Subject: Small tracked robot platform

Hello,

We are a young company that builds sensor payloads for site inspection. We need a small tracked robot platform, driven by radio, to carry them over gravel, wet grass and building sites. Pilot customers are waiting, so the first machines must be in their hands this season. After that we expect to need five a year. We will look after them ourselves in the field with hand tools.

It has to carry 25 kg, with the payload's centre of mass up to 100 mm above the deck. We want a top speed of 7 km/h, and slopes of 20 degrees with full payload. It should clear stones 50 mm high and drive for at least an hour on level ground. The battery must change without tools.

For doors and car boots it may be at most 800 mm long, 450 mm wide and 300 mm high without its antenna. Two people should be able to carry it, so no more than 30 kg without payload.

Our payload base is 240 mm wide and stands on four feet with quarter-turn studs. They sit at the corners of a rectangle, 128 mm along the direction of travel and 180 mm across. Up to two devices on it each need 12 V at 1.5 A and Ethernet, through a plug of type M12, A-coded, 8 pins.

It works outdoors in rain and dust, from -10 to 45 °C. Anyone nearby must be able to stop it from a button on top, within 1 m from top speed on the level, without tipping it over. With the power off it must stay put on the 20 degree slope with its payload.

Our maker is a general engineering firm with sheet metal, welding, machining, 3D printing and electronics assembly. Its suppliers do casting, plastic moulding, grinding, heat treatment and coating.

Regards

The designer's answer:

**What the slope, the turn and the stop ask**

With a machine of about 25 kg and 25 kg of payload, I design for 50 kg, or 490 N. A 20 degree slope pulls with 490 x sin 20 = 167.6 N. On a track wheel of 115 mm pitch radius that is 167.6 x 0.115 / 2 = 9.6 N m a side.

A tracked machine turns by skidding. With the weight shared evenly, no turn can ask more than a track can grip: 0.8 x 490 / 2 x 0.115 = 22.5 N m. So each wheel needs 10 N m for long climbs and well over 22 for moments.

**Two wheels to a track, and how large**

Each track runs round a drive wheel and an idler about 490 mm apart. Sprung road wheels would ride better, but at 7 km/h nothing in the brief needs them. The price is that a stone between the wheels bows the lower run upward and strains the links, so the run needs a support that isn't in the model yet.

The motors lie on the drive axis inside the hull, which fixes the wheel's size. The floor's upper face is 68 mm up and the motor barrel has a radius of 37, so the axis must be at least 105 mm up. With a 30 mm link pitch and cleats 16.5 above the pins, that takes 19 links round the wheel. The 300 mm height limit allows 27. I take 24, which leaves 26 mm under the motors for their leads and makes the machine 262 high.

The tracks stand 268 mm apart inside, so the 240 mm payload base passes between them.

**Getting 16 N m into half the hull's width**

The hull is 250 mm wide inside, so each drive has 125 mm. A direct motor loses at once. A frameless motor of 70 mm gives 0.75 N m from a 10 mm stack, so 16 N m would take 213 mm of stack. A motor beside the axis with a belt would take a second barrel of 74 mm out of a box 271 long inside, which the electronics need.

I use the 70 mm motor with a size 20 strain wave gear of 30 to 1, coaxial with the wheel. It gives 0.75 x 30 x 0.72 = 16 N m rated. The drives limit the peak to 27 N m. One wheel turn is 24 x 30 = 720 mm, so 7 km/h is 162 rpm at the wheel and 4,860 at the motor. A ratio of 50 would need 8,100, too fast for a grease-lubricated gear.

A crossed roller bearing, 30 x 55 x 10, carries the wheel with its middle only 27 mm from the track's centre. It is rated at 8.36 kN against a few hundred newtons of track pull. A lip seal closes the output, behind a greased labyrinth that keeps grit away.

**When a track jams**

A stone in the track stops the wheel while the rotor still turns. The gear bears 50 N m for a moment. So the wheel sits on its hub with a tolerance ring that slips at 33 to 43 N m, above the drive's 27. The hub is 420 stainless, hardened and ground, because the ring slides on it.

The links then see at most 43 / 0.115 = 374 N from the wheel, besides the track's tension. With knuckles of 7.5 mm, and so 1.65 mm of wall round the pin, I estimate 46 MPa at the pin eye, against about 48 for sintered PA12. That margin is too thin, since a track that breaks on the slope can leave one brake's 15 / 0.115 = 130 N against 168. So the knuckles are 9 mm, and the wheels are cut to suit. The wall of 2.4 mm brings the stress down to 46 x 1.65 / 2.4 = 32 MPa or less. That leaves out fatigue and the tight pins' own stress in the outer knuckles, which must be worked out.

A stone under the middle of the lower run asks more. If it carries one side's 245 N and bows the run by 50 mm, the track pulls with about 245 x 245 / (2 x 50) = 600 N. That scales to 32 x 600 / 374 = 51 MPa, over the 48. So a roller or skid must carry the run between the wheels. The links must still be pull-tested.

**Links, idler and tension**

The tracks need 104 links a machine and the spare track 52 more, so 780 a year. A moulded link or a moulded belt would wait for a tool. Nylon powder printing needs none, and makes cleat, knuckles and guide lug in one piece. The outer knuckles' bores are reamed for a tight pin, and the middle one is drilled free. The pins are hardened stainless, 4 mm, and one in each track has a head and an E-clip, so the track opens by hand.

The idler is 6061 on two 6902 bearings. Its stub axle stands on a stainless slide that four M6 screws clamp, and an M4 screw sets it. From the taut position it draws back 10 mm to fit the track and has 10 mm left for wear. That takes up 20 mm of track growth, or 0.38 mm at each of 52 hinges.

**A hull of plates**

A bent sheet box would need thick bosses welded in for the drive seats, and the heat would pull them out of line. A casting waits for a pattern. I mill two side plates, 22 mm thick, from 6061. Each holds the 62 mm drive seat, the slide's channel and the ledges for deck and floor. Two 12 mm walls and 6 mm deck and floor plates close the box. All of these are anodised, and so are the covers, which are laser-cut from 5052.

The deck and the front and deck covers land metal on metal, round a foam gasket squeezed from 1.5 to 1 mm. Floor, walls and sides are joined on flange sealant.

**Power that changes without opening the box**

The closed box is 101 mm high inside and a suitable pack stands 137 high, so upright it doesn't fit. Lying down, it would take 137 x 108 mm of floor and every change would open the seal. I use a cordless tool pack, 36 V and 9 Ah, on a printed shoe behind the rear wall. It brings its own protection and latch, and lifts off upward. A printed hood covers it, held to the deck by two knurled screws. It comes off by hand, before the pack or the deck.

The servo drives, computer, converter, contactor and braking resistors are screwed to the floor, which cools them. A 96 W converter feeds two M12 sockets in the rear wall, each fused at 2 A.

No cable crosses a moving joint. The battery leads pass a rubber seal in the rear wall. Leads to the deck have loops, so that it lifts before it is unplugged.

**Stopping without a somersault**

Spring brakes of 0.5 N m hold 0.5 x 30 = 15 N m at each wheel, against the slope's 9.6. Dropped at speed they could pull with 2 x 15 / 0.115 = 261 N, 0.53 of the weight. I estimate that the loaded machine tips at 0.5. So the button starts a motor ramp of 3 m/s², gentler downhill, and the brakes fall in near standstill. A delay relay then cuts torque and brake supply whatever the drives do.

**Assembly and service**

Each gear and motor is built on the bench and fitted to its side plate. The walls join the sides, then floor, deck and the front and deck covers go on. The tracks follow, closed round their wheels, with the slides drawn back. The side covers, the battery and its hood come last.

A drive wheel comes off with twelve M3 screws once its track is open. The upper runs of the tracks overlap the deck's edges by 2.4 mm, so the tracks must be opened before the deck can lift. That is the price of a wide deck between close tracks. For a motor, the deck comes off and four tie screws come out. The motor then draws 15 mm inward, into the 16 mm between the two encoders, and lifts out.

**Check against the brief**

- Payload 25 kg: met. The deck's stress stays near 28 MPa, even counted at the 3 mm left under the deck cover's gasket, against about 240 at which 6061-T6 yields.
- 7 km/h: missed as a steady speed, met only in bursts. The gear's mean speed limit holds ten minutes' driving to 5 km/h, and the 5,000 rpm winding needs a well-charged pack. Whether that is enough is a question for the buyer: a steady 7 km/h takes another gear and winding.
- 20 degrees with payload: met for the drive's torque straight up, 9.6 N m plus the tracks' drag against 16 rated. Grip on wet grass, turning across the slope and the motors' heat on a long climb at 45 °C are to be tested. Nose down it tips at about 27 degrees by estimate, to be tested.
- Clearance 50 mm: met between the tracks, 60.5 under the floor's screw heads. For a stone under a track it is missed until the lower run has its roller or skid.
- One hour: 324 Wh at an estimated 190 W gives 1.7 hours, to be tested.
- Size: met, 713 long with the slides fully out, 396 wide over the handles, 262 high.
- Mass 30 kg: met, 25 kg, with a handle on each side.
- Radio: missed until a hand transmitter is chosen that suits the control board's radio. That radio has its antenna on the deck, and its range is to be tested.
- Payload feet, 12 V and Ethernet: met, with sockets 128 x 180 mm apart and 2 x 1.5 x 12 = 36 W, beside 14 for computer and network switch, from the converter's 96, as long as the payload base reaches no more than 55 mm behind its rear feet. Beyond that it covers the stop button.
- Stop within 1 m without tipping: 1.94² / (2 x 3) = 0.63 m, at 0.31 of the weight against the estimated 0.5 that tips it; to be tested. Down 20 degrees it takes about 1.9 m, and there the need is missed: braking asks (0.34 + 0.10) / 0.94 = 0.47 against the same 0.5, too close for rough ground. The payload's sockets must move back, and the stop button, main switch, lamp and antenna must make room. How far is to be worked out: from 12 to 52 mm back, the front sockets would meet the motors.
- Holding unpowered: met by the brakes, 15 N m against 9.6; the tracks' grip is to be tested.
- Battery without tools: met.
- Field repair with hand tools: met for changing whole tracks, wheels and motors. A broken link or a worn tolerance ring needs a bench press, so each machine comes with a spare track and a spare wheel.
- Rain, dust and -10 to 45 °C: to be tested. The pack and its terminals stand outside the closed box and are the weak spot. The hood keeps the rain off them but is open below, so spray from the ground and the pack's heat under it must be tested. The computer's base may reach 68 °C by estimate, against 85 allowed. The hull is then near 65 °C, too hot to carry by, so the handles are glass-filled polyamide instead of aluminium.
- First machines this season: no piece waits for a mould, die or pattern. Delivery of gears and motors sets the date and is still to be confirmed.
- Five a year: met with these processes.

The model that follows doesn't have the sockets further back or the lower runs supported yet, and that holds up its release. So does the question of speed, since the answer may change the gear and the motor.

design.py (build123d, millimetres) builds the pieces and their assembly, and ends with product, the parts list, where each made piece names the folder of its shop programs. Its other words: bodies: what moves as one, the first standing still; joins: how the copies of a body hold; joints: a tree, each at 0 in the pose drawn; loops: pins that close a linkage; couples: gears, screws, belts and cables; rolls: how it runs on the floor; cables: drawn only; order: each copy with the way it comes from, and how far; show: about six seconds of the product at work; along: threaded on before the wire is fixed; carries: the load of its use; yearly: how many are made in a year; spec: the ratings, loads, sizes and flows of such a product; drives: what moves each axis; tools: tool points with their payload; unit: two parts of one bought reducer or screw; tolerances: datums, sizes and fits that matter, by piece. Part 1 of 3:

FILE: design.py
"""Zelos: a tracked research robot. X runs from the drive axis to the idlers; the left side is -Y."""
import math
from functools import cache

from build123d import *


# ---------------------------------------------------------------- fasteners
PITCH_OF = {2: 0.4, 3: 0.5, 4: 0.7, 5: 0.8, 6: 1.0, 8: 1.25}  # metric coarse
CLEAR = {2: 2.4, 3: 3.4, 4: 4.5, 5: 5.5, 6: 6.6, 8: 9}
HEAD = {2: 3.8, 3: 5.5, 4: 7, 5: 8.5, 6: 10, 8: 13}  # ISO 4762
KEY = {2: 1.5, 3: 2.5, 4: 3, 5: 4, 6: 5, 8: 6}
LEAD_IN = 0.4
UP = (Align.CENTER, Align.CENTER, Align.MIN)
DOWN = (Align.CENTER, Align.CENTER, Align.MAX)


def circle_of(radius, count, start=0):
    return [(radius * math.cos(a), radius * math.sin(a)) for a in (math.radians(start + 360 * k / count) for k in range(count))]


def corners(x, y):
    return [(x, y), (-x, y), (-x, -y), (x, -y)]


def around(centres, points):
    return [(cx + x, cy + y) for cx, cy in centres for x, y in points]


def ears(radius, angle):
    return corners(radius * math.cos(math.radians(angle)), radius * math.sin(math.radians(angle)))


def steps(start, *stages, inside=False, edge=LEAD_IN):
    """(radius, z) along a stepped shaft or bore, from (diameter, end) stages; every outside corner is chamfered."""
    out, way = [], 1 if inside else -1
    for k, (d, end) in enumerate(stages):
        rises = [way * (stages[n][0] - d) if 0 <= n < len(stages) else 9 for n in (k - 1, k + 1)]
        low, high = (min(edge, rise / 4) for rise in rises)
        out += [(d / 2 + way * low, start), (d / 2, start + low)] if low > 0 else [(d / 2, start)]
        out += [(d / 2, end - high), (d / 2 + way * high, end)] if high > 0 else [(d / 2, end)]
        start = end
    return out


# ---------------------------------------------------------------- tracks
LINK_PITCH, LINKS = 30, 52
WHEEL_LINKS, IDLER_LINKS = 24, 14  # links that would go once round each wheel
LINK_W, CLEAT_TOP, CLEAT_BASE, CLEAT_FOOT, CLEAT_CROWN, CLEAT_CHAMFER = 57.5, 16.5, 2.4, 19.2, 8.6, 6
KNUCKLE_D, KNUCKLES_W, MIDDLE_KNUCKLE_W, KNUCKLE_GAP = 9, 42, 19.6, 0.4
NECK_BLEND = 3  # from the cleat's underside into each knuckle, where the pull bends the link
LUG_T, LUG_DEPTH, LUG_TIP = 4, 16.5, 9
PIN_D, PIN_L, PIN_TIGHT, PIN_FREE = 4, 35, 3.96, 4.2  # pin length and fits
KNURL_D, KNURL_L = 4.05, 6  # the knurl's crests are 4.2; drawn plain at its mean diameter
MASTER, MASTER_D, MASTER_HEAD, MASTER_TIP = 33, 3.95, (6, 1), 2  # this pin, on the upper run, comes out by hand to open the track
E_CLIP, E_CLIP_D, E_CLIP_T = 3.2, 7, 0.6  # DIN 6799 3.2
OUTER_BORE = Plane((-LINK_PITCH / 2, KNUCKLES_W / 2, 0), z_dir=(0, 1, 0)).location
MIDDLE_BORE = Plane((LINK_PITCH / 2, MIDDLE_KNUCKLE_W / 2, 0), z_dir=(0, 1, 0)).location
TRACK_Y, LINK_BEND = 163, 55
WHEEL_PITCH_R = LINK_PITCH / 2 / math.sin(math.pi / WHEEL_LINKS)
IDLER_PITCH_R = LINK_PITCH / 2 / math.sin(math.pi / IDLER_LINKS)
WHEEL_Z, IDLER_Z = CLEAT_TOP + WHEEL_PITCH_R, CLEAT_TOP + IDLER_PITCH_R
FIRST_PIN = {"left": 2, "right": 9}  # how far behind the drive axis a pin of the lower run lies
SIDES = {"left": -1, "right": 1}


def pin_path(s, span):
    """The point (x, z) at s along the pins' loop, which starts under the drive axis; and the loop's length."""
    slope = 2 * math.atan((WHEEL_PITCH_R - IDLER_PITCH_R) / span)
    small, large = IDLER_PITCH_R * (math.pi - slope), WHEEL_PITCH_R * (math.pi + slope)
    length = 2 * span + small + large
    s %= length
    if s < span:
        return (s, CLEAT_TOP), length
    if (s := s - span) < small:
        return (span + IDLER_PITCH_R * math.sin(s / IDLER_PITCH_R), IDLER_Z - IDLER_PITCH_R * math.cos(s / IDLER_PITCH_R)), length
    if (s := s - small) < span:
        return (span + IDLER_PITCH_R * math.sin(slope) - s * math.cos(slope), IDLER_Z + IDLER_PITCH_R * math.cos(slope) + s * math.sin(slope)), length
    turn = math.pi - slope + (s - span) / WHEEL_PITCH_R
    return (WHEEL_PITCH_R * math.sin(turn), WHEEL_Z - WHEEL_PITCH_R * math.cos(turn)), length


@cache
def lay_track(first):
    """The pins of a closed track, one pitch apart, from the one at `first`; and the wheel centres' distance that it needs."""
    span = 490
    for _ in range(5):
        s, pins = first, []
        for _ in range(LINKS):
            pins.append(pin_path(s, span)[0])
            for _ in range(6):
                s += LINK_PITCH - math.dist(pin_path(s, span)[0], pins[-1])
        span += (s - first - pin_path(0, span)[1]) / 2
    return pins, span


IDLER_X = round(min(lay_track(s)[1] for s in range(0, LINK_PITCH, 3)), 2)

# ---------------------------------------------------------------- drive wheel
WHEEL_D, WHEEL_W, WEB_T = 229, 22, 6
TEETH = 2 * WHEEL_LINKS  # two scallops to a link, so that the track meshes
TOOTH_PHASE = math.degrees(FIRST_PIN["left"] / WHEEL_PITCH_R)
RIGHT_WHEEL_TURN = 2 * 360 / TEETH
SCALLOP_R = 5
SCALLOP_CIRCLE = WHEEL_PITCH_R - KNUCKLE_D / 2 + SCALLOP_R - 0.05
RIM_W, RIM_INNER_R, RIM_STEP_R, RIM_CHAMFER = 16, 92.5, 102.5, 1.5
LUG_GROOVE_W, WHEEL_GROOVE_R = 5, 96
LUG_LEAD_IN = (2.3, 5)  # width and depth, on each flank of the lug groove in wheel and idler
SPOKES, SPOKE_W, SPOKE_PHASE, WINDOW_INNER_R, WINDOW_OUTER_R, WINDOW_CORNER = 20, 4, 9, 40, 90, 7
HUB_D, HUB_RISE = 74, 4
# The wheel sits on its hub with a tolerance ring, which slips at 33 to 43 N m when the track is blocked: over the drive's 27, under the 50 that the gear bears for a moment
SLIP_RING, WHEEL_PLAY = (50, 52.5, 6), 0.2  # hub, bore, width; the wheel's end play between flange and hub disc
WHEEL_IN = steps(-WEB_T / 2, (SLIP_RING[1], SLIP_RING[2] + 0.5 - WEB_T / 2), (SLIP_RING[0] + 0.1, WEB_T / 2 + HUB_RISE), inside=True)
HUB_SCREWS = circle_of(21, 12)
# The hub is pressed into the wheel on the bench. It then slides onto the output shaft's pilot and dowel, and the twelve screws clamp it to the flange
HUB_L, HUB_BORE, HUB_MOUTH = WEB_T + HUB_RISE + WHEEL_PLAY, 20, 0.8
HUB_PILOT_D, HUB_PILOT_L = HUB_BORE - 0.03, 6
HUB_DOWELS, HUB_DOWEL, HUB_DOWEL_SEAT = circle_of(15, 1, 15), (3, 10), 6
HUB_DOWEL_TIGHT, HUB_DOWEL_FREE, HUB_DOWEL_ROOM = HUB_DOWEL[0] - 0.02, HUB_DOWEL[0] + 0.1, HUB_DOWEL[1] - HUB_DOWEL_SEAT + 1  # the hub's hole is blind, and keeps the dowel in
RING_LEAD_IN = (0.4, 1.5)  # rise and length: 15 degrees under the tolerance ring's waves
HUB_OUT = [*steps(0, (SLIP_RING[0], HUB_L))[:2], (SLIP_RING[0] / 2, HUB_L - RING_LEAD_IN[1]), (SLIP_RING[0] / 2 - RING_LEAD_IN[0], HUB_L)]
HUB_IN = steps(0, (HUB_BORE, HUB_L), inside=True, edge=HUB_MOUTH)
SPANNER_HOLES, SPANNER_D, SPANNER_MOUTH = circle_of(28.5, 2, -15), 8, 9.2
DISC_T, DISC_CHAMFER, DISC_BORE, DISC_SINK, DISC_PILOT, HUB_SCREW_SINK = 7, 2, 8, 1.5, 3, 3
DISC_OUT = [*steps(-DISC_PILOT, (HUB_BORE - 0.04, 0), (HUB_D, DISC_T))[:-2], (HUB_D / 2, DISC_T - DISC_CHAMFER), (HUB_D / 2 - DISC_CHAMFER, DISC_T)]
DISC_IN = [(DISC_BORE / 2, -DISC_PILOT), (DISC_BORE / 2, DISC_T - DISC_SINK), (DISC_BORE / 2 + DISC_SINK, DISC_T)]

# ---------------------------------------------------------------- idler and tensioner
IDLER_D, IDLER_W, FLANGE_T, IDLER_CORE_R = 135, 58, 5.5, 50
RIB_T, RIB_R, RIB_EDGE, IDLER_GROOVE_R, BLEND = 5.5, IDLER_PITCH_R - KNUCKLE_D / 2 - 0.05, 0.6, 47, 1
LIP_R, LIP_DEPTH, DISH_R, DISH_DEPTH, IDLER_HUB_R, IDLER_HUB_CHAMFER = 60, 2, 41, 11, 20, 4
B6902, B6801 = (15, 28, 7, 19.2), (12, 21, 5, 14.9)  # bore, outside, width, inner ring
IDLER_SEAT, IDLER_EDGE, DISH_CHAMFER = B6902[1] - 0.01, 1, 1.5
IDLER_IN = steps(-IDLER_W / 2, (IDLER_SEAT, 1 + B6902[2] - IDLER_W / 2), (25, IDLER_W / 2 - B6902[2]), (IDLER_SEAT, IDLER_W / 2), inside=True)
SLIDE_T, AXLE_COLLAR, CLIP_GROOVE, CLIP_GROOVE_W, CLIP_T = 8, 2, 14.3, 1.1, 1
AXLE_CLIP = SLIDE_T + 1 + IDLER_W
AXLE_OUT = steps(0.5, (14.98, SLIDE_T), (19, SLIDE_T + AXLE_COLLAR), (14.99, AXLE_CLIP), (CLIP_GROOVE, AXLE_CLIP + CLIP_GROOVE_W), (14.9, AXLE_CLIP + 3))  # groove for DIN 471 15 x 1
AXLE_THREAD = 17
SPACER_L = IDLER_W - 1 - 2 * B6902[2]
SPACER_OUT, SPACER_IN = steps(0, (19, SPACER_L)), steps(0, (15.2, SPACER_L), inside=True)
TENSION_TRAVEL = 10  # each way from the middle of the slots
SLIDE_X, SLIDE_Z, SLIDE_ARM, SLIDE_BORE = (351, 417), (66, 133), 36, 15
CLAMP_SCREWS = [(x, z) for z in (124, 76) for x in (369, 399)]
TENSION_Z, TENSION_NUT_L = 98, 10  # the tension screw's height, and its thread in the slide
BRIDGE_X, BRIDGE_W, BRIDGE_L, BRIDGE_T, BRIDGE_CORNER, BRIDGE_BORE = 330, 8, 64, 10, 3.6, 4.3
SPANNER_WINDOW = (36, 24)  # in the cheek plate, behind the tension screw's head and nut
TENSION_THREAD = Plane((SLIDE_X[0], TENSION_Z, SLIDE_T / 2), z_dir=(-1, 0, 0)).location
BRIDGE_HOLE = Plane((BRIDGE_W / 2, 0, SLIDE_T / 2), z_dir=(1, 0, 0)).location

# ---------------------------------------------------------------- hull
HULL_FRONT, BOX_REAR, HULL_KNEE, HULL_REAR = -74, 221, 274, 421
HULL_BOTTOM, HULL_TOP, TAIL_TOP, TAIL_R = 62, 175, 143, 6
HULL_HALF, SIDE_T, WALL_T, DECK_T, CHEEK_T = 147, 22, 12, 6, 3
INSIDE_HALF = HULL_HALF - SIDE_T
LEDGE, SEAM = 12, 0.3
GASKET_T, GASKET_SEAT = 1, 0.8  # solid rubber under sockets and side covers, free and squeezed
# The deck and the covers of the closed box lie metal on metal. Their gaskets are frames of closed-cell EPDM sponge, in seats inside the screws
SPONGE_T, SPONGE_SEAT, SPONGE_W, SPONGE_PLAY = 1.5, 1, 4, 0.2
BOX_INSIDE = (BOX_REAR - HULL_FRONT - 2 * WALL_T, 2 * INSIDE_HALF)
DECK_SEAL_LAP, DECK_SEAL_CORNER = 2.2, 2  # how far the deck's gasket lies on walls and ledges
WALL_BOTTOM, WALL_TOP = HULL_BOTTOM + DECK_T, HULL_TOP - DECK_T
FLOOR_REAR = 280
PLATE_CORNER = 5.5
CHANNEL_X, BRIDGE_SEAT = (SLIDE_X[0] - TENSION_TRAVEL - 7, HULL_REAR + 20), ((BRIDGE_W + 0.1, BRIDGE_L + 0.2), 3.5)
CHANNEL_AT, CHANNEL_SIZE = (sum(CHANNEL_X) / 2, sum(SLIDE_Z) / 2), (CHANNEL_X[1] - CHANNEL_X[0], SLIDE_Z[1] - SLIDE_Z[0] + 0.2)
COUNTERBORE = {2: 4.2, 3: 6, 4: 7.5, 5: 9, 6: 11}
IDLER_RELIEF_R, IDLER_RELIEF_DEPTH = IDLER_D / 2 + 2.5, 16.5  # room for the idler as the track is slackened
WALL_X = (HULL_FRONT + WALL_T / 2, BOX_REAR - WALL_T / 2)
WALL_SCREW_Z, WALL_SCREW_SINK, DOWEL_Z, DOWEL_D, DOWEL_L = (78, 156), 5, 117, 4, 12  # dowels
DOWELS, DOWEL_TIGHT, DOWEL_FREE, DOWEL_DEPTH = [(x, DOWEL_Z) for x in WALL_X], DOWEL_D - 0.02, DOWEL_D + 0.03, DOWEL_L / 2 + 1
WALL_SCREWS = [(x, z) for x in WALL_X for z in WALL_SCREW_Z]
DECK_SCREW_PITCH, DECK_SCREW_Y, DECK_SCREW_SINK = 97, 130.5, 2.5
LEDGE_SCREW_X = [sum(WALL_X) / 2 + k * DECK_SCREW_PITCH for k in (-1, 0, 1)]
END_SCREW_Y = [k * DECK_SCREW_PITCH for k in (-1, 0, 1)]
DECK_SCREWS = [(x, y) for x in WALL_X for y in END_SCREW_Y] + [(x, s * DECK_SCREW_Y) for x in LEDGE_SCREW_X for s in (-1, 1)]
FLOOR_TAIL_X = FLOOR_REAR - 15
FLOOR_SCREWS = DECK_SCREWS + [(FLOOR_TAIL_X, s * DECK_SCREW_Y) for s in (-1, 1)]
LEDGES = [(1, WALL_TOP, BOX_REAR, LEDGE_SCREW_X), (-1, WALL_BOTTOM, FLOOR_REAR, [*LEDGE_SCREW_X, FLOOR_TAIL_X])]  # for deck and floor: way they face, level, end, screws
SIDE_POCKETS = [(102, 120, 84, 68), (263, 118, 52, 64)]  # x, z, length, height
SIDE_POCKET_DEPTH, POCKET_CORNER, HANDLE_SCREW_SINK = 6, 9, 14
CHEEK_SCREWS = [(258, 170), (342, 155), (229, 118), (292, 74)]
HANDLE_AT, HANDLE_TILT, HANDLE_SPAN, HANDLE_RISE, HANDLE_OVAL, HANDLE_BEND = (217, 99), 11.5, 128, 51, (13, 20), 14
HANDLE_SCREWS = around([HANDLE_AT], circle_of(HANDLE_SPAN / 2, 2, HANDLE_TILT))

# Bays: size and corner of the cover, depth of its recess and size of the opening behind it, screws, centres.
COVER_T, COVER_HOLE, WINDOW_R = 2, 3.2, 5
FRONT_BAY = dict(size=(67, 88), corner=4.5, depth=COVER_T, opening=(47, 68), screws=[*corners(19, 41), (-30.5, 0), (30.5, 0)], at=[(k * 71, 118.5) for k in (-1, 0, 1)])
SIDE_BAY = dict(size=(61, 68), corner=4.5, depth=COVER_T + GASKET_SEAT, opening=(46, 52), screws=[(0, 31), (0, -31), (-27.5, 0), (27.5, 0)], at=[(320, 98)])
DECK_BAY = dict(size=(44, 122), corner=3, depth=COVER_T, opening=(24, 102), screws=[*corners(19, 28.5), (0, 58), (0, -58)], at=[(94.5, 0)])

SOCKETS, SOCKET_D, SOCKET_BODY, SOCKET_SINK, SOCKET_SCREWS = around([(32, 0)], corners(64, 90)), 25, 13, 2, circle_of(9.75, 3)
SOCKET_SEAT, SOCKET_HOLE = SOCKET_D + 0.2, SOCKET_BODY + 0.2
PANEL_X = 170
STOP_AT, SWITCH_AT, LAMP_AT, ANTENNA_AT = (PANEL_X, 0), (175.5, 52), (PANEL_X, 66), (PANEL_X, -38)
PANEL_HOLES = [(STOP_AT, 16.2), (SWITCH_AT, 12.2), (LAMP_AT, 3.1), (ANTENNA_AT, 10.2)]
STOP_PANEL, STOP_POCKET_D, STOP_THREAD = 3, 28, 9.5  # a 16 mm stop button takes a panel of 3.5 at most, so the deck is thinned from below for its nut
CONTROL_SCREWS = [*corners(26.5, 56), (0, 88.5), (0, -88.5)]

# ---------------------------------------------------------------- drive unit; stations are distances from the centre line
# It is changed from above in two halves: with the tie screws out, the motor draws 15 inward and lifts out; then the gear follows.
AT_FLANGE, AT_WHEEL = 152, TRACK_Y - WEB_T / 2
AT_HUB_DISC = AT_WHEEL + HUB_L
AT_NOSE, AT_SEAL, AT_BEARING, AT_CUP, AT_JOINT = AT_WHEEL - 1, 144, 131, 126, 114
CUP_DEPTH, CUP_BOSS, BOSS_D, SPLINE_D, SPLINE_W, GENERATOR_HUB = 21.3, 4.3, 32, 70, 7.5, 4.7  # size 20 cup set
CUP_ROOM_D, DIAPHRAGM_ROOM = 54, 1.5  # the cup flexes: its maker asks for 53 round it and 1.5 behind it
AT_SPLINE = AT_CUP - CUP_DEPTH
AT_GEAR, AT_GENERATOR, AT_LIP = AT_SPLINE - 2.5, AT_SPLINE - SPLINE_W - GENERATOR_HUB, AT_CUP + DIAPHRAGM_ROOM
AT_FRONT_BEARING, AT_WALL, AT_STACK, AT_BARREL, AT_REAR_BEARING, AT_SHIELD, AT_BRAKE = 85.5, 84, 68, 57, 54, 51, 49
AT_RETAINER = AT_FRONT_BEARING + B6801[2]
STACK_L, STATOR_D, ROTOR_BORE, ENCODER_PLATE_T = 10, 70, 40, 4
BRAKE_D, BRAKE_L, AT_BRAKE_LEAD = 46, 25, AT_BRAKE - 12
BRAKE_SLEEVE, BRAKE_SLOT_W = (4, 27), 6  # the stiff sleeve of the brake's lead: diameter, and reach from the axis
FRICTION_PLATE = (47, 14, 1.5)  # outside, bore, thickness
AT_ENCODER = AT_BRAKE - BRAKE_L - ENCODER_PLATE_T
RATIO = 30
CROSSED, SEAL = (30, 55, 10), (40, 52, 7)  # bore, outside, width
AT_SHOULDER = AT_BEARING + CROSSED[2]
SEAL_LEAD_IN = (1.6, 3.5)  # rise and length: 25 degrees under the seal's lips, as DIN 3760 asks
SLINGER_D, LABYRINTH_D = 57, 58  # the shaft's flange runs in the housing's nose; the gap is packed with grease and keeps grit from the seal
SHOULDER_D, SHIM, SPIGOT_D = 47, (45.1, 54.9, 0.5), 58  # the housing shoulder that the bearing's maker asks for; DIN 988 45 x 55
AT_SHIM = AT_BEARING - SHIM[2]
NOSE_D, SEAT_CHAMFER, FLANGE_D, FLANGE_FLATS, BARREL_D = 62, 1, 100, 72, 74
RIBS, RIB_CORNER, RIB_ROOT, BOLT_R = (96, 30), 6, 9, 43.5  # two ribs run the length of the motor housing, under the end shield's ears
TIE_SCREWS, UNIT_SCREWS, SHIELD_SCREWS = ears(BOLT_R, 12), ears(BOLT_R, 38), circle_of(BOLT_R, 2)
CUP_DOWELS, CUP_DOWEL, AT_CUP_DOWEL = circle_of(12, 2, 22.5), (3, 16), 122
CUP_DOWEL_TIGHT, CUP_DOWEL_FREE, CUP_DOWEL_DEPTH = CUP_DOWEL[0] - 0.02, CUP_DOWEL[0] + 0.03, AT_CUP_DOWEL + CUP_DOWEL[1] + 1 - AT_BEARING
AT_PROBE, PROBE_HEAD, PROBE_STUD = 97, (7, 6), 5  # the gear's thermistor, beside the circular spline; both ribs are tapped, and it sits in the rear one
PROBE_HOLES = [Plane((s * RIBS[0] / 2, 0, AT_PROBE - AT_BARREL), z_dir=(s, 0, 0)).location for s in (-1, 1)]
SPLINE_SCREWS, CUP_SCREWS, BRAKE_SCREWS, ENCODER_SCREWS, RETAINER_SCREWS = circle_of(31, 12), circle_of(12, 8), circle_of(20, 3, 90), circle_of(19.5, 2), circle_of(16, 3, 30)
AT_ORING, ORING = 142.5, (59, 2)
LEAD_HOLE_D, LEAD_BORE, AT_LEADS = 8, 6, 63.5
SKIRT_D, SKIRT_PILOT, ENCODER_PILOT, ENCODER_DISC_SEAT = 53, 50, 28, 1
LEAD_HOLE = Plane((0, -BARREL_D / 2, AT_LEADS - AT_BARREL), z_dir=(0, -1, 0)).location
ORING_GROOVE = (AT_ORING - 1.4 - AT_JOINT, AT_ORING + 1.4 - AT_JOINT)
BEARING_HOUSING_OUT = steps(0, (FLANGE_D, INSIDE_HALF - AT_JOINT), (NOSE_D - 0.03, ORING_GROOVE[0]), (ORING[0], ORING_GROOVE[1]), (NOSE_D - 0.03, AT_NOSE - AT_JOINT))
BEARING_HOUSING_IN = steps(0, (SPIGOT_D, AT_SHIM - 0.7 - AT_JOINT), (CROSSED[1], AT_SHOULDER - AT_JOINT), (SHOULDER_D, AT_SEAL - AT_JOINT),
                           (SEAL[1], AT_SEAL + SEAL[2] - AT_JOINT), (LABYRINTH_D, AT_NOSE - AT_JOINT), inside=True)
# The two flanges meet face to face. The shim is picked so that the spigot's lip then pinches the bearing's split outer ring by 0.02 to 0.04.
GEAR_FLANGE_T, SPIGOT_END = AT_JOINT - AT_GEAR, AT_SHIM - 1 - AT_GEAR
GEAR_HOUSING_OUT = steps(0, (FLANGE_D, GEAR_FLANGE_T), (SPIGOT_D - 0.01, SPIGOT_END), (SHIM[1], AT_SHIM - AT_GEAR), edge=0.3)
GEAR_HOUSING_IN = steps(0, (SPLINE_D + 0.01, AT_SPLINE - AT_GEAR), (CUP_ROOM_D, AT_LIP - AT_GEAR), (SHOULDER_D, AT_SHIM - AT_GEAR), inside=True, edge=0.3)
# The front bearing is held both ways, between the wall's shoulder and the retainer, and takes the wave generator's thrust of 50 N.
RETAINER, GENERATOR_SPACER = (40, 19, 1.5), (12.1, 14, AT_GENERATOR - AT_RETAINER)
MOTOR_HOUSING_OUT = steps(0, (FLANGE_D, AT_GEAR - AT_BARREL), edge=0.3)
MOTOR_HOUSING_IN = steps(0, (STATOR_D + 0.06, AT_STACK + STACK_L - AT_BARREL), (68, AT_WALL - AT_BARREL), (RETAINER[1], AT_FRONT_BEARING - AT_BARREL),
                         (B6801[1], AT_RETAINER - AT_BARREL), (SPLINE_D + 0.01, AT_GEAR - AT_BARREL), inside=True, edge=0.3)
SHIELD_OUT = steps(0, (SKIRT_PILOT - 0.04, AT_SHIELD - AT_BRAKE), (FLANGE_D, AT_BARREL - AT_BRAKE), (STATOR_D + 0.02, AT_REAR_BEARING + B6801[2] - AT_BRAKE), edge=0.3)
PRELOAD_ROOM = 0.8  # the wave washer is drawn as a flat ring of this height
SHIELD_IN = steps(0, (FRICTION_PLATE[0] + 0.2, FRICTION_PLATE[2]), (16, AT_REAR_BEARING - PRELOAD_ROOM - AT_BRAKE), (B6801[1], AT_REAR_BEARING + B6801[2] - AT_BRAKE), inside=True)
SKIRT_L = AT_SHIELD - 0.2 - AT_ENCODER
ENCODER_PLATE_OUT, ENCODER_PLATE_IN = steps(0, (SKIRT_D, SKIRT_L), edge=0.3), steps(0, (ENCODER_PILOT, ENCODER_PLATE_T), (SKIRT_PILOT, SKIRT_L), inside=True, edge=0.3)
# The shaft's end is faced 0.02 under the measured inner ring, so that the clamp ring grips the ring and lies on the shaft under its screws.
AT_PILOT = AT_CUP - 3.5
CUP_PILOT, JOURNAL_D, OUTPUT_L = 15.99, CROSSED[0] - 0.01, AT_WHEEL + HUB_PILOT_L - AT_PILOT
# The seal's track is induction hardened to 50 HRC and plunge ground; the flange, with its threads and its dowel, stays soft.
OUTPUT_OUT = [(r, station - AT_PILOT) for r, station in (
    *steps(AT_PILOT, (CUP_PILOT, AT_BEARING), (JOURNAL_D, AT_SHOULDER))[:-2], (JOURNAL_D / 2, AT_SHOULDER),
    (SEAL[0] / 2 - SEAL_LEAD_IN[0], AT_SHOULDER), (SEAL[0] / 2, AT_SHOULDER + SEAL_LEAD_IN[1]), (SEAL[0] / 2, AT_FLANGE), *steps(AT_FLANGE, (SLINGER_D, AT_WHEEL)),
    (HUB_PILOT_D / 2, AT_WHEEL), *steps(AT_WHEEL, (HUB_PILOT_D, AT_WHEEL + HUB_PILOT_L), edge=HUB_MOUTH)[2:])]
FLANGE_ROOTS, FLANGE_BLEND = [(SEAL[0] / 2, AT_FLANGE - AT_PILOT), (HUB_PILOT_D / 2, AT_WHEEL - AT_PILOT)], 0.5
CLAMP_RING_OUT, CLAMP_RING_IN = steps(0, (BOSS_D, DIAPHRAGM_ROOM), (38, AT_BEARING - AT_CUP)), steps(0, (16.1, AT_BEARING - AT_CUP), inside=True)
BOSS_RING = (BOSS_D, 15, 1.5)
AT_ROTOR_END, AT_ROTOR_NOSE, AT_COLLAR, ROTOR_JOURNAL, ROTOR_TAIL = AT_ENCODER - 9, AT_SPLINE - 0.3, AT_WALL - 2, B6801[0] + 0.01, 4.98
ROTOR_OUT = steps(0, *[(d, end - AT_ROTOR_END) for d, end in (
    (ROTOR_TAIL, AT_ENCODER - ENCODER_DISC_SEAT), (5.98, AT_BRAKE + 1), (ROTOR_JOURNAL, AT_REAR_BEARING + B6801[2]), (14.5, AT_STACK - 2), (ROTOR_BORE - 0.04, AT_STACK + STACK_L + 2),
    (44, AT_COLLAR), (14.5, AT_FRONT_BEARING), (ROTOR_JOURNAL, AT_GENERATOR - 0.3), (8.98, AT_ROTOR_NOSE))], edge=0.3)
KEYS = [(3, 10, 9, 1.8, AT_GENERATOR + 6), (2, 6, 6, 1.2, AT_BRAKE - 4)]  # DIN 6885: width, length, shaft, depth in the shaft, station
ROTOR_THREAD = 7
SET_SCREW_L = 3
DISC_SET_SCREW = Plane((0, ROTOR_TAIL / 2 + SET_SCREW_L, -6.5), z_dir=(0, 1, 0)).location

# ---------------------------------------------------------------- supply and electronics
BATTERY_Y, BATTERY_W, BATTERY_T, BATTERY_Z, BATTERY_CROWN, BATTERY_BEVEL = -81, 72, 44, (72, 209), 5, (14, 8)
CELLS_T, CELLS_TOP = 108, 178  # the case of the thirty cells, which reaches back into the open bay
# The pack's hood, from the rear wall's outer face and the deck's top; on the left its wall ends at HOOD_LEFT, behind the cheek plate's edge
HOOD_AT, HOOD_T, HOOD_X, HOOD_HALF, HOOD_Z, HOOD_LEFT = (BOX_REAR, BATTERY_Y), 2, (0.5, 117), 40.4, (-99, 38), -20
HOOD_FLANGE, HOOD_SCREWS, HOOD_SCREW_L = (18, 3), [(-6.5, -31), (-6.5, 31)], 8
SHOE_W, SHOE_Z, SHOE_T, RAIL_Z, RAIL_NECK, RAIL_HEAD = 70, (88, 172), 5, (96, 136), (40, 3), (50, 4)
RAIL_LEAD_IN, RAIL_EDGE = (2, 5), 1
TERMINAL_H, CATCH_Z, CATCH_W, CATCH_BITE, CATCH_KEYS_Z = 12, 163, 12, 1.8, 174
SHOE_SCREW_SINK, SHOE_SCREWS, TERMINAL_SCREWS, FEED_AT, FEED_D = 4, [(-14, 104), (14, 104)], [(-14, 142), (14, 142)], (0, 142), 12
HEAVY_LEAD, THIN_LEAD, FEED_LEADS, THERMISTOR_LEAD = 4.3, 1.3, [(-2.7, -1), (2.7, -1)], (0, 3.6)  # 6 and 0.25 mm2, and their places in the seal
SERVO_AT, SERVO_SIZE, SERVO_SCREWS = [(88, -85), (88, 85)], (60, 72, 17), corners(26, 32)
CONVERTER_AT, CONVERTER_SIZE, CONVERTER_SCREWS = (0, 0), (74, 58, 15), corners(33, 25)
NETWORK_AT, NETWORK_SIZE, NETWORK_SCREWS = (92, 22), (56, 44, 13), corners(24, 18)
CONTACTOR_AT, CONTACTOR_SIZE, CONTACTOR_SCREWS = (90, -28), (62, 33, 44), corners(27, 12.5)
RESISTOR_AT, RESISTOR_SIZE, RESISTOR_SCREWS = [(24, -100.5), (24, 100.5)], (38, 25, 10), [(-15, 0), (15, 0)]
POWER_AT, POWER_SIZE, POWER_SCREWS, POWER_RISE = (165, -44), (76, 144), [*corners(33, 67), (33, 0), (-33, 0)], 10
CONTROL_SIZE, CONTROL_DROP, BOARD_T, BOARD_CORNER = (64, 188), 40, 1.6, 3
CONTROL_NOTCH = (18, -63)  # its inner corner; the battery's leads drop through it, so that the deck lifts past them
COMPUTER_AT, COMPUTER_SIZE, COMPUTER_SCREWS = (164, 77), (66, 90, 24), corners(29, 41)  # the floor is its heat sink: 3 K over the hull, about 68 C in air of 45
MODULE_FOOT = 2
PAYLOAD_PLUGS, PAYLOAD_THREAD, PAYLOAD_FLANGE, PAYLOAD_TAIL = [(45, 116), (75, 116)], (16, 1.5), (20, 4), 15  # M12 sockets, screwed into the rear wall
# Sockets: their mouths on the bought units, their middles on the boards.
SERVO_PLUGS = dict(motor=(-35, 0, 9), brake=(-20, -18, 22), chopper=(-20, 0, 22), encoder=(-20, 18, 22), power=(20, -14, 22), control=(0, -14, 22), heat=(0, 0, 22), bus_in=(20, 14, 22), bus_out=(0, 14, 22))
CONVERTER_PLUGS = dict(feed=(30, -11, 20), network=(30, 0, 20), computer=(30, 11, 20))
NETWORK_PLUGS = dict(feed=(-21, 0, 18), left=(-4, -9, 18), right=(-4, 9, 18), computer=(18, -9, 18))
CONTACTOR_PLUGS, RESISTOR_PLUGS = dict(fused=(-8, 0, 49), drives=(8, 0, 49), coil=(24, 0, 49)), dict(leads=(0, 0, 15))
COMPUTER_PLUGS = dict(feed=(-24, -4, 29), bus=(-24, 22, 29), network=(-12, -32, 29), aerial=(12, -17, 29))
POWER_PLUGS = dict(battery=(30, -37), thermistor=(30, -22), contactor=(-31, -52), right=(-31, -17.5), left=(-21, -17.5), converter=(-32, 10), switch=(-32, 21), stop=(-32, 34), coil=(-32, 46),
                   left_control=(-20, 12), right_control=(-20, 29), link=(2, 66))
CONTROL_PLUGS = dict(link=(-25, -27), bus=(-25, -71), lamp=(0, 76), aerial=(18, -38))
FLOOR_M3 = (around(SERVO_AT, SERVO_SCREWS) + around([CONVERTER_AT], CONVERTER_SCREWS) + around([NETWORK_AT], NETWORK_SCREWS)
            + around([CONTACTOR_AT], CONTACTOR_SCREWS) + around(RESISTOR_AT, RESISTOR_SCREWS) + around([COMPUTER_AT], COMPUTER_SCREWS))
POWER_POSTS = around([POWER_AT], POWER_SCREWS)

# Depth of full thread in blind holes.
THREAD = dict(ledge=10, wall_end=14.5, unit=13.5, clamp=8.5, cheek=6.5, cover=7, shoe=9, output=8, hub=5, shield=7.5, probe=6)


# ================================================================ features
def turned(outside, inside=None, blended=(), blend=BLEND):
    """Revolves a section, given by its outer and inner line, about Z; the corners `blended` are rounded."""
    inside = inside or [(0, outside[0][1]), (0, outside[-1][1])]
    with BuildSketch(Plane.XZ, mode=Mode.PRIVATE) as section:
        Polygon(*outside, *inside[::-1], align=None)
        if blended:
            fillet([section.vertices().sort_by_distance((*corner, 0))[0] for corner in blended], blend)
    return revolve(Plane.XZ * section.sketch_local, axis=Axis.Z, mode=Mode.PRIVATE)


def at(points, z=0, frame=Plane.XY):
    return [frame.location * Pos(x, y, z) for x, y in points]


def under(points, z=0, frame=Plane.XY):
    return [place * Rot(180, 0, 0) for place in at(points, z, frame)]


def holes(places, d, depth):
    with Locations(*places):
        Cylinder(d / 2, depth, align=DOWN, mode=Mode.SUBTRACT)


def drill_depth(size, depth):
    return depth + 2.5 * PITCH_OF[size]


def tapped(places, size, depth):
    """Blind threads, and the tap drill's run-out under them."""
    holes(places, size, depth)
    holes(places, size - PITCH_OF[size], drill_depth(size, depth))


def pocket(places, size, corner, depth):
    for place in places:
        with BuildSketch(Plane(place)) as outline:
            RectangleRounded(*size, corner)
        extrude(outline.sketch, amount=-depth, mode=Mode.SUBTRACT)


def recess_of(bay):
    return tuple(v + 2 * SEAM for v in bay["size"]), bay["corner"] + SEAM, bay["depth"]


def sponge_seat_of(bay):
    rim = SPONGE_W + SPONGE_PLAY
    return tuple(v + 2 * rim for v in bay["opening"]), WINDOW_R + rim, COVER_T + SPONGE_SEAT


def cut_bay(bay, face):
    pocket(at(bay["at"], face), *recess_of(bay))
    pocket(at(bay["at"], face), bay["opening"], WINDOW_R, face)


def slab(sketch, thickness, points=(), d=0):
    with BuildPart(mode=Mode.PRIVATE) as flat:
        extrude(sketch, amount=thickness)
        if points:
            holes(at(points, thickness), d, thickness)
    return flat.part


# ================================================================ hull
def side_outline(front):
    with BuildSketch(mode=Mode.PRIVATE) as outline:
        Polygon((front, HULL_BOTTOM), (HULL_REAR, HULL_BOTTOM), (HULL_REAR, TAIL_TOP), (HULL_KNEE, HULL_TOP), (front, HULL_TOP), align=None)
        fillet(outline.vertices().group_by(Axis.X)[-1].sort_by(Axis.Y)[-1], TAIL_R)
    return outline.sketch


@cache
def make_left_side_plate():
    """Lies on its inner face; Y is the height above the floor."""
    with BuildPart() as plate:
        extrude(side_outline(HULL_FRONT), amount=SIDE_T)
        for way, level, end, screws in LEDGES:
            edge = Plane((0, level, 0), x_dir=(1, 0, 0), z_dir=(0, way, 0))
            with BuildSketch(edge):
                with Locations((end + SEAM, 0)):
                    RectangleRounded(400, 2 * LEDGE, PLATE_CORNER, align=(Align.MAX, Align.CENTER))
            extrude(amount=10, mode=Mode.SUBTRACT)
            tapped(at([(x, -way * (DECK_SCREW_Y - INSIDE_HALF)) for x in screws], 0, edge), 4, THREAD["ledge"])
        holes(under([(0, WHEEL_Z)]), NOSE_D, SIDE_T)
        chamfer(plate.edges(Select.LAST).filter_by(GeomType.CIRCLE).sort_by(Axis.Z)[0], SEAT_CHAMFER)
        tapped(under(around([(0, WHEEL_Z)], UNIT_SCREWS)), 5, THREAD["unit"])
        for x, z, *size in SIDE_POCKETS:
            pocket(under([(x, z)]), size, POCKET_CORNER, SIDE_POCKET_DEPTH)
        pocket(under([CHANNEL_AT]), CHANNEL_SIZE, WINDOW_R, SLIDE_T)
        holes(under([(IDLER_X - TENSION_TRAVEL, IDLER_Z)]), 2 * IDLER_RELIEF_R, IDLER_RELIEF_DEPTH)
        pocket(under([(BRIDGE_X, TENSION_Z)]), *BRIDGE_SEAT, BRIDGE_T)
        tapped(under(CLAMP_SCREWS, SLIDE_T), 6, THREAD["clamp"])
        tapped(under(CHEEK_SCREWS), 3, THREAD["cheek"])
        holes(under(DOWELS), DOWEL_TIGHT, DOWEL_DEPTH)
        holes(under(WALL_SCREWS), CLEAR[5], SIDE_T)
        holes(at(WALL_SCREWS, SIDE_T), COUNTERBORE[5], WALL_SCREW_SINK)
        holes(under(HANDLE_SCREWS), CLEAR[6], SIDE_T)
        holes(under(HANDLE_SCREWS), COUNTERBORE[6], HANDLE_SCREW_SINK)
        cut_bay(SIDE_BAY, SIDE_T)
        tapped(at(around(SIDE_BAY["at"], SIDE_BAY["screws"]), SIDE_T - SIDE_BAY["depth"]), 3, THREAD["cover"])
    return plate.part


def make_right_side_plate():
    return mirror(make_left_side_plate(), Plane.XY)


def wall_edge_holes():
    """Places on the four edges of an end wall: deck and floor screws, side screws, dowels."""
    middle, ends = WALL_T / 2, (-1, 1)
    long = [Plane((y, z, middle), z_dir=(0, way, 0)).location for z, way in ((WALL_TOP, 1), (WALL_BOTTOM, -1)) for y in END_SCREW_Y]
    screws = [Plane((s * INSIDE_HALF, z, middle), z_dir=(s, 0, 0)).location for s in ends for z in WALL_SCREW_Z]
    return long, screws, [Plane((s * INSIDE_HALF, DOWEL_Z, middle), z_dir=(s, 0, 0)).location for s in ends]


def wall_blank():
    long, screws, dowels = wall_edge_holes()
    with BuildPart(mode=Mode.PRIVATE) as wall:
        with Locations((0, (WALL_TOP + WALL_BOTTOM) / 2)):
            Box(2 * INSIDE_HALF, WALL_TOP - WALL_BOTTOM, WALL_T, align=UP)
        tapped(long, 4, THREAD["ledge"])
        tapped(screws, 5, THREAD["wall_end"])
        holes(dowels, DOWEL_FREE, DOWEL_DEPTH)
    return wall.part


def make_front_wall():
    with BuildPart() as wall:
        add(wall_blank())
        cut_bay(FRONT_BAY, WALL_T)
        pocket(at(FRONT_BAY["at"], WALL_T), *sponge_seat_of(FRONT_BAY))
        tapped(at(around(FRONT_BAY["at"], FRONT_BAY["screws"]), WALL_T - FRONT_BAY["depth"]), 3, THREAD["cover"])
    return wall.part


def make_rear_wall():
    with BuildPart() as wall:
        add(wall_blank())
        tapped(at(around([(BATTERY_Y, 0)], SHOE_SCREWS + TERMINAL_SCREWS), WALL_T), 3, THREAD["shoe"])
        holes(at(around([(BATTERY_Y, 0)], [FEED_AT]), WALL_T), FEED_D, WALL_T)
        holes(at(PAYLOAD_PLUGS, WALL_T), PAYLOAD_THREAD[0], WALL_T)
    return wall.part


def plate_outline(rear):
    half = INSIDE_HALF + LEDGE - SEAM
    with BuildSketch(mode=Mode.PRIVATE) as outline:
        with Locations(((HULL_FRONT + rear) / 2, 0)):
            Rectangle(rear - HULL_FRONT, 2 * half)
        fillet(outline.vertices().group_by(Axis.X)[-1], PLATE_CORNER)
    return outline.sketch


def deck_seal(play=0):
    """The deck's gasket or, with play, its groove."""
    with BuildSketch(mode=Mode.PRIVATE) as band:
        with Locations((sum(WALL_X) / 2, 0)):
            RectangleRounded(*[v + 2 * (DECK_SEAL_LAP + play) for v in BOX_INSIDE], DECK_SEAL_CORNER + play)
            RectangleRounded(*[v + 2 * (DECK_SEAL_LAP - SPONGE_W - play) for v in BOX_INSIDE], DECK_SEAL_CORNER - play, mode=Mode.SUBTRACT)
    return band.sketch


def make_deck():
    with BuildPart() as deck:
        add(slab(plate_outline(BOX_REAR), DECK_T, DECK_SCREWS, CLEAR[4]))
        holes(at(DECK_SCREWS, DECK_T), COUNTERBORE[4], DECK_SCREW_SINK)
        extrude(deck_seal(SPONGE_PLAY), amount=SPONGE_SEAT, mode=Mode.SUBTRACT)
        cut_bay(DECK_BAY, DECK_T)
        pocket(at(DECK_BAY["at"], DECK_T), *sponge_seat_of(DECK_BAY))
        holes(under(around(DECK_BAY["at"], DECK_BAY["screws"])), 3, DECK_T)
        holes(at(SOCKETS, DECK_T), SOCKET_SEAT, SOCKET_SINK + GASKET_SEAT)
        holes(under(SOCKETS), SOCKET_HOLE, DECK_T)
        holes(under(around(SOCKETS, SOCKET_SCREWS)), 2, DECK_T)
        for point, d in PANEL_HOLES:
            holes(under([point]), d, DECK_T)
        holes(under([STOP_AT]), STOP_POCKET_D, DECK_T - STOP_PANEL)
        holes(under(around([STOP_AT], CONTROL_SCREWS)), CLEAR[3], DECK_T)
        holes(under(around([HOOD_AT], HOOD_SCREWS)), 4, DECK_T)
    return deck.part


def make_floor():
    with BuildPart() as floor:
        add(slab(plate_outline(FLOOR_REAR), DECK_T, FLOOR_SCREWS, CLEAR[4]))
        holes(under(FLOOR_SCREWS), COUNTERBORE[4], DECK_SCREW_SINK)
        holes(under(FLOOR_M3 + POWER_POSTS), 3, DECK_T)
    return floor.part


def make_deck_gasket():
    with BuildPart() as gasket:
        extrude(deck_seal(), amount=SPONGE_T)
    return gasket.part


def sponge_frame(bay):
    with BuildPart() as gasket:
        with BuildSketch():
            RectangleRounded(*[v + 2 * SPONGE_W for v in bay["opening"]], WINDOW_R + SPONGE_W)
            RectangleRounded(*bay["opening"], WINDOW_R, mode=Mode.SUBTRACT)
        extrude(amount=SPONGE_T)
    return gasket.part


def bay_plate(bay, thickness, is_open):
    with BuildPart() as plate:
        with BuildSketch():
            RectangleRounded(*bay["size"], bay["corner"])
            if is_open:
                RectangleRounded(*bay["opening"], WINDOW_R, mode=Mode.SUBTRACT)
        extrude(amount=thickness)
        holes(under(bay["screws"]), COVER_HOLE, thickness)
    return plate.part


def make_front_cover():
    return bay_plate(FRONT_BAY, COVER_T, False)


def make_side_cover():
    return bay_plate(SIDE_BAY, COVER_T, False)


def make_deck_cover():
    return bay_plate(DECK_BAY, COVER_T, False)


def make_front_cover_gasket():
    return sponge_frame(FRONT_BAY)


def make_side_cover_gasket():
    return bay_plate(SIDE_BAY, GASKET_T, True)


def make_deck_cover_gasket():
    return sponge_frame(DECK_BAY)


def make_socket_gasket():
    return disc_with_holes(SOCKET_D, SOCKET_HOLE, GASKET_T, (SOCKET_SCREWS, CLEAR[2]))


def make_cheek_plate():
    """Closes the side plate toward the open bay, and clamps the tension slide."""
    with BuildPart() as cheek:
        with BuildSketch():
            add(side_outline(BOX_REAR + SEAM))
            with Locations((FLOOR_REAR + 1, WALL_BOTTOM + SEAM)):
                Rectangle(100, 20, align=Align.MAX, mode=Mode.SUBTRACT)
            with Locations((BRIDGE_X - 3, TENSION_Z)):
                RectangleRounded(*SPANNER_WINDOW, WINDOW_R, mode=Mode.SUBTRACT)
        extrude(amount=CHEEK_T)
        holes(under(CHEEK_SCREWS), CLEAR[3], CHEEK_T)
        holes(under(CLAMP_SCREWS), CLEAR[6], CHEEK_T)
    return cheek.part

# ================================================================ running gear
def make_track_link():
    """X runs from the outer knuckles to the middle one; the cleat is up."""
    half, r = LINK_PITCH / 2, KNUCKLE_D / 2
    reach = (CLEAT_CROWN / 2 - half, CLEAT_TOP)
    tangent = math.atan2(reach[1], reach[0]) - math.acos(r / math.hypot(*reach))
    outer_w = (KNUCKLES_W - MIDDLE_KNUCKLE_W) / 2 - KNUCKLE_GAP
    with BuildPart() as link:
        with BuildSketch(Plane.XZ):
            Polygon((-CLEAT_FOOT / 2, CLEAT_BASE), (CLEAT_FOOT / 2, CLEAT_BASE), (CLEAT_CROWN / 2, CLEAT_TOP), (-CLEAT_CROWN / 2, CLEAT_TOP), align=None)
        extrude(amount=LINK_W / 2, both=True)
        chamfer(link.edges().group_by(Axis.Z)[-1].filter_by(Axis.X), CLEAT_CHAMFER)
        for way, y, width, bore in ((1, 0, MIDDLE_KNUCKLE_W, PIN_FREE), *[(-1, s * (KNUCKLES_W - outer_w) / 2, outer_w, PIN_TIGHT) for s in (-1, 1)]):
            arm = [(half, 0), (half + r * math.cos(tangent), r * math.sin(tangent)), (CLEAT_CROWN / 2, CLEAT_TOP), (CLEAT_CROWN / 2, CLEAT_BASE), (half - 2, CLEAT_BASE)]
            with BuildSketch(Plane.XZ.offset(y)) as side:
                Polygon(*[(way * x, z) for x, z in arm][::way], align=None)
                with Locations((way * half, 0)):
                    Circle(r)
                    Circle(bore / 2, mode=Mode.SUBTRACT)
                fillet(side.vertices().sort_by_distance((way * (half - r), CLEAT_BASE, 0))[0], NECK_BLEND)
            extrude(amount=width / 2, both=True)
        chamfer([e for e in link.edges().filter_by(GeomType.CIRCLE) if e.radius < PIN_FREE / 2 and abs(e.arc_center.Y) > KNUCKLES_W / 2 - 0.1], LEAD_IN)
        with BuildSketch(Plane.XZ):
            Polygon((-LUG_TIP / 2, -LUG_DEPTH), (LUG_TIP / 2, -LUG_DEPTH), (CLEAT_FOOT / 2, -1), (CLEAT_FOOT / 2, CLEAT_BASE), (-CLEAT_FOOT / 2, CLEAT_BASE), (-CLEAT_FOOT / 2, -1), align=None)
        extrude(amount=LUG_T / 2, both=True)
    return link.part


def wheel_window():
    """The opening between two spokes, about the X axis."""
    half = math.pi / SPOKES
    apex = SPOKE_W / 2 / math.sin(half)
    root_r = (WINDOW_INNER_R - apex) * math.sin(half) / (1 - math.sin(half))
    root = WINDOW_INNER_R + root_r
    touch = root - root_r * math.sin(half)
    with BuildSketch(mode=Mode.PRIVATE) as window:
        Polygon(*[(x, s * (x - apex) * math.tan(half)) for x, s in ((touch, 1), (touch, -1), (WHEEL_D, -1), (WHEEL_D, 1))], align=None)
        Circle(WINDOW_OUTER_R, mode=Mode.INTERSECT)
        fillet([v for v in window.vertices() if v.X > root and abs(v.Y) > 1], WINDOW_CORNER)
        with Locations((root, 0)):
            Circle(root_r)
    return window.sketch


def lug_flank(top, floor):
    """One flank of the lug groove, from its mouth down."""
    lug, (wide, deep) = LUG_GROOVE_W / 2, LUG_LEAD_IN
    return [(top, lug + wide), (top - deep, lug), (floor, lug)]


def make_drive_wheel():
    """Z is the axis, outward; the middle of the web is at 0."""
    r, rim, web, step = WHEEL_D / 2, RIM_W / 2, WEB_T / 2, (WHEEL_W - RIM_W) / 2
    half = [(RIM_INNER_R, web), (RIM_INNER_R, rim - RIM_CHAMFER), (RIM_INNER_R + RIM_CHAMFER, rim), (RIM_STEP_R, rim), (RIM_STEP_R + step, rim + step), (r, rim + step), *lug_flank(r, WHEEL_GROOVE_R)]
    with BuildPart() as wheel:
        add(turned([*[(x, -z) for x, z in half], *half[::-1], (HUB_D / 2 + HUB_RISE, web), (HUB_D / 2, web + HUB_RISE)], WHEEL_IN))
        with BuildSketch():
            with PolarLocations(0, SPOKES, SPOKE_PHASE + 180 / SPOKES):
                add(wheel_window())
            with PolarLocations(SCALLOP_CIRCLE, TEETH, TOOTH_PHASE):
                Circle(SCALLOP_R)
        extrude(amount=WHEEL_W, both=True, mode=Mode.SUBTRACT)
    return wheel.part


def make_wheel_hub():
    """Hardened to 50 HRC and ground, since the tolerance ring slips on it. Its bore takes the shaft's pilot and the hub disc's."""
    with BuildPart() as hub:
        add(turned(HUB_OUT, HUB_IN))
        holes(under(HUB_SCREWS), CLEAR[3], HUB_L)
        with Locations(*under(HUB_DOWELS)):
            CounterSinkHole(HUB_DOWEL_FREE / 2, HUB_DOWEL_FREE / 2 + LEAD_IN, HUB_DOWEL_ROOM, counter_sink_angle=90)
    return hub.part


def make_hub_disc():
    with BuildPart() as disc:
        add(turned(DISC_OUT, DISC_IN))
        holes(under(HUB_SCREWS), CLEAR[3], DISC_T)
        holes(at(HUB_SCREWS, DISC_T), COUNTERBORE[3], HUB_SCREW_SINK)
        with Locations(*at(SPANNER_HOLES, DISC_T)):
            CounterSinkHole(SPANNER_D / 2, SPANNER_MOUTH / 2, counter_sink_angle=90)
    return disc.part


def make_idler():
    """Z is the axis; the lug groove is at 0."""
    r, w, rib = IDLER_D / 2, IDLER_W / 2, LUG_GROOVE_W / 2 + RIB_T
    core, lip, dish = [(IDLER_CORE_R, rib), (IDLER_CORE_R, w - FLANGE_T)], (LIP_R, w - LIP_DEPTH), [(DISH_R, w - DISH_DEPTH), (IDLER_HUB_R, w - DISH_DEPTH)]
    half = [*lug_flank(RIB_R, IDLER_GROOVE_R)[::-1], (RIB_R, rib - RIB_EDGE), (RIB_R - RIB_EDGE, rib), *core, (r, w - FLANGE_T), (r, w - IDLER_EDGE), (r - IDLER_EDGE, w),
            (LIP_R, w), lip, (DISH_R + DISH_CHAMFER, w - LIP_DEPTH), (DISH_R, w - LIP_DEPTH - DISH_CHAMFER), *dish, (IDLER_HUB_R, w - IDLER_HUB_CHAMFER), (IDLER_HUB_R - IDLER_HUB_CHAMFER, w)]
    with BuildPart() as idler:
        add(turned([*[(x, -z) for x, z in half[::-1]], *half], IDLER_IN, [(x, s * z) for x, z in (*core, lip, *dish) for s in (-1, 1)]))
    return idler.part


def make_idler_axle():
    with BuildPart() as axle:
        add(turned(AXLE_OUT))
        tapped(under([(0, 0)], AXLE_OUT[0][1]), 8, AXLE_THREAD)
    return axle.part


def make_idler_spacer():
    with BuildPart() as spacer:
        add(turned(SPACER_OUT, SPACER_IN))
    return spacer.part


def slide_outline():
    with BuildSketch(mode=Mode.PRIVATE) as outline:
        with Locations((SLIDE_X[0], SLIDE_Z[0])):
            Rectangle(SLIDE_X[1] - SLIDE_X[0], SLIDE_Z[1] - SLIDE_Z[0], align=Align.MIN)
            Rectangle(IDLER_X + SLIDE_ARM / 2 - SLIDE_X[0], SLIDE_ARM, align=Align.MIN)
        fillet(outline.vertices().group_by(Axis.X)[-1], SLIDE_ARM / 2 - 2)
        fillet([v for v in outline.vertices() if v.X < SLIDE_X[1] + 1], 4.5)
    return outline.sketch


def slide_openings():
    """Slots for the clamp screws, and room for the tension screw's tip."""
    with BuildSketch(mode=Mode.PRIVATE) as openings:
        with Locations(*CLAMP_SCREWS):
            SlotCenterToCenter(2 * TENSION_TRAVEL, CLEAR[6])
        with Locations((SLIDE_X[0] + TENSION_NUT_L, TENSION_Z)):
            RectangleRounded(24, 14, 3.3, align=(Align.MIN, Align.CENTER))
    return openings.sketch


def make_tension_slide():
    with BuildPart() as slide:
        add(slab(slide_outline(), SLIDE_T, [(IDLER_X, IDLER_Z)], SLIDE_BORE))
        extrude(slide_openings(), amount=SLIDE_T, mode=Mode.SUBTRACT)
        holes([TENSION_THREAD], 4, TENSION_NUT_L + 1)
    return slide.part


def make_tension_bridge():
    with BuildPart() as bridge:
        with BuildSketch():
            RectangleRounded(BRIDGE_W, BRIDGE_L, BRIDGE_CORNER)
        extrude(amount=BRIDGE_T)
        holes([BRIDGE_HOLE], BRIDGE_BORE, BRIDGE_W)
    return bridge.part


# ================================================================ drive unit; Z is the axis, outward
def flatted(outside, inside):
    with BuildPart(mode=Mode.PRIVATE) as flange:
        add(turned(outside, inside))
        Box(2 * FLANGE_D, FLANGE_FLATS, FLANGE_D, mode=Mode.INTERSECT)
        holes(under(UNIT_SCREWS), CLEAR[5], FLANGE_D)
    return flange.part


def make_bearing_housing():
    with BuildPart() as housing:
        add(flatted(BEARING_HOUSING_OUT, BEARING_HOUSING_IN))
        holes(under(TIE_SCREWS), 4, INSIDE_HALF - AT_JOINT)
    return housing.part


def make_gear_housing():
    with BuildPart() as housing:
        add(flatted(GEAR_HOUSING_OUT, GEAR_HOUSING_IN))
        holes(under(TIE_SCREWS), CLEAR[4], GEAR_FLANGE_T)
        holes(under(SPLINE_SCREWS), 3, GEAR_FLANGE_T)
    return housing.part


def motor_outline():
    with BuildSketch(mode=Mode.PRIVATE) as outline:
        Circle(BARREL_D / 2)
        RectangleRounded(*RIBS, RIB_CORNER)
        fillet([v for v in outline.vertices() if abs(v.Y) > RIBS[1] / 2 - 0.1 and abs(v.X) < BARREL_D / 2], RIB_ROOT)
    return outline.sketch


def make_motor_housing():
    """The tie screws clamp end shield, ribs and gear housing face to face."""
    with BuildPart() as housing:
        add(turned(MOTOR_HOUSING_OUT, MOTOR_HOUSING_IN))
        extrude(motor_outline(), amount=AT_GEAR - AT_BARREL, mode=Mode.INTERSECT)
        holes(under(TIE_SCREWS), CLEAR[4], AT_GEAR - AT_BARREL)
        tapped(under(SHIELD_SCREWS), 4, THREAD["shield"])
        tapped(PROBE_HOLES, 3, THREAD["probe"])
        holes([LEAD_HOLE], LEAD_HOLE_D, 5)
        holes(at(RETAINER_SCREWS, AT_RETAINER - AT_BARREL), 3, AT_RETAINER - AT_WALL)
    return housing.part


def make_end_shield():
    """Carries the rear bearing, and in its boss the brake's friction plate. Two screws of its own keep it on the motor while the tie screws are out."""
    with BuildPart() as shield:
        add(turned(SHIELD_OUT, SHIELD_IN))
        extrude(motor_outline(), amount=20, mode=Mode.INTERSECT)
        holes(under(TIE_SCREWS + SHIELD_SCREWS), CLEAR[4], 20)
        holes(under(BRAKE_SCREWS), 3, 20)
    return shield.part


def make_output_shaft():
    with BuildPart() as shaft:
        add(turned(OUTPUT_OUT, blended=FLANGE_ROOTS, blend=FLANGE_BLEND))
        tapped(at(HUB_SCREWS, AT_WHEEL - AT_PILOT), 3, THREAD["hub"])
        holes(at(HUB_DOWELS, AT_WHEEL - AT_PILOT), HUB_DOWEL_TIGHT, HUB_DOWEL_SEAT + 1)
        tapped(under(CUP_SCREWS, AT_BEARING - AT_PILOT), 3, THREAD["output"])
        holes(under(CUP_DOWELS, AT_BEARING - AT_PILOT), CUP_DOWEL_TIGHT, CUP_DOWEL_DEPTH)
    return shaft.part


def make_clamp_ring():
    with BuildPart() as ring:
        add(turned(CLAMP_RING_OUT, CLAMP_RING_IN))
        holes(under(CUP_SCREWS), CLEAR[3], AT_BEARING - AT_CUP)
        holes(under(CUP_DOWELS), CUP_DOWEL_FREE, AT_BEARING - AT_CUP)
    return ring.part


def disc_with_holes(outside, bore, thickness, *patterns):
    with BuildPart() as disc:
        Cylinder(outside / 2, thickness, align=UP)
        for points, d in (([(0, 0)], bore), *patterns):
            holes(under(points), d, thickness)
    return disc.part


def make_boss_ring():
    return disc_with_holes(*BOSS_RING, (CUP_SCREWS, CLEAR[3]))


def make_bearing_retainer():
    return disc_with_holes(*RETAINER, (RETAINER_SCREWS, CLEAR[3]))


def make_friction_plate():
    """The brake's counter face, of hardened and ground strip; the brake's three pillars clamp it, and it is changed with the disc."""
    return disc_with_holes(*FRICTION_PLATE, (BRAKE_SCREWS, CLEAR[3]))
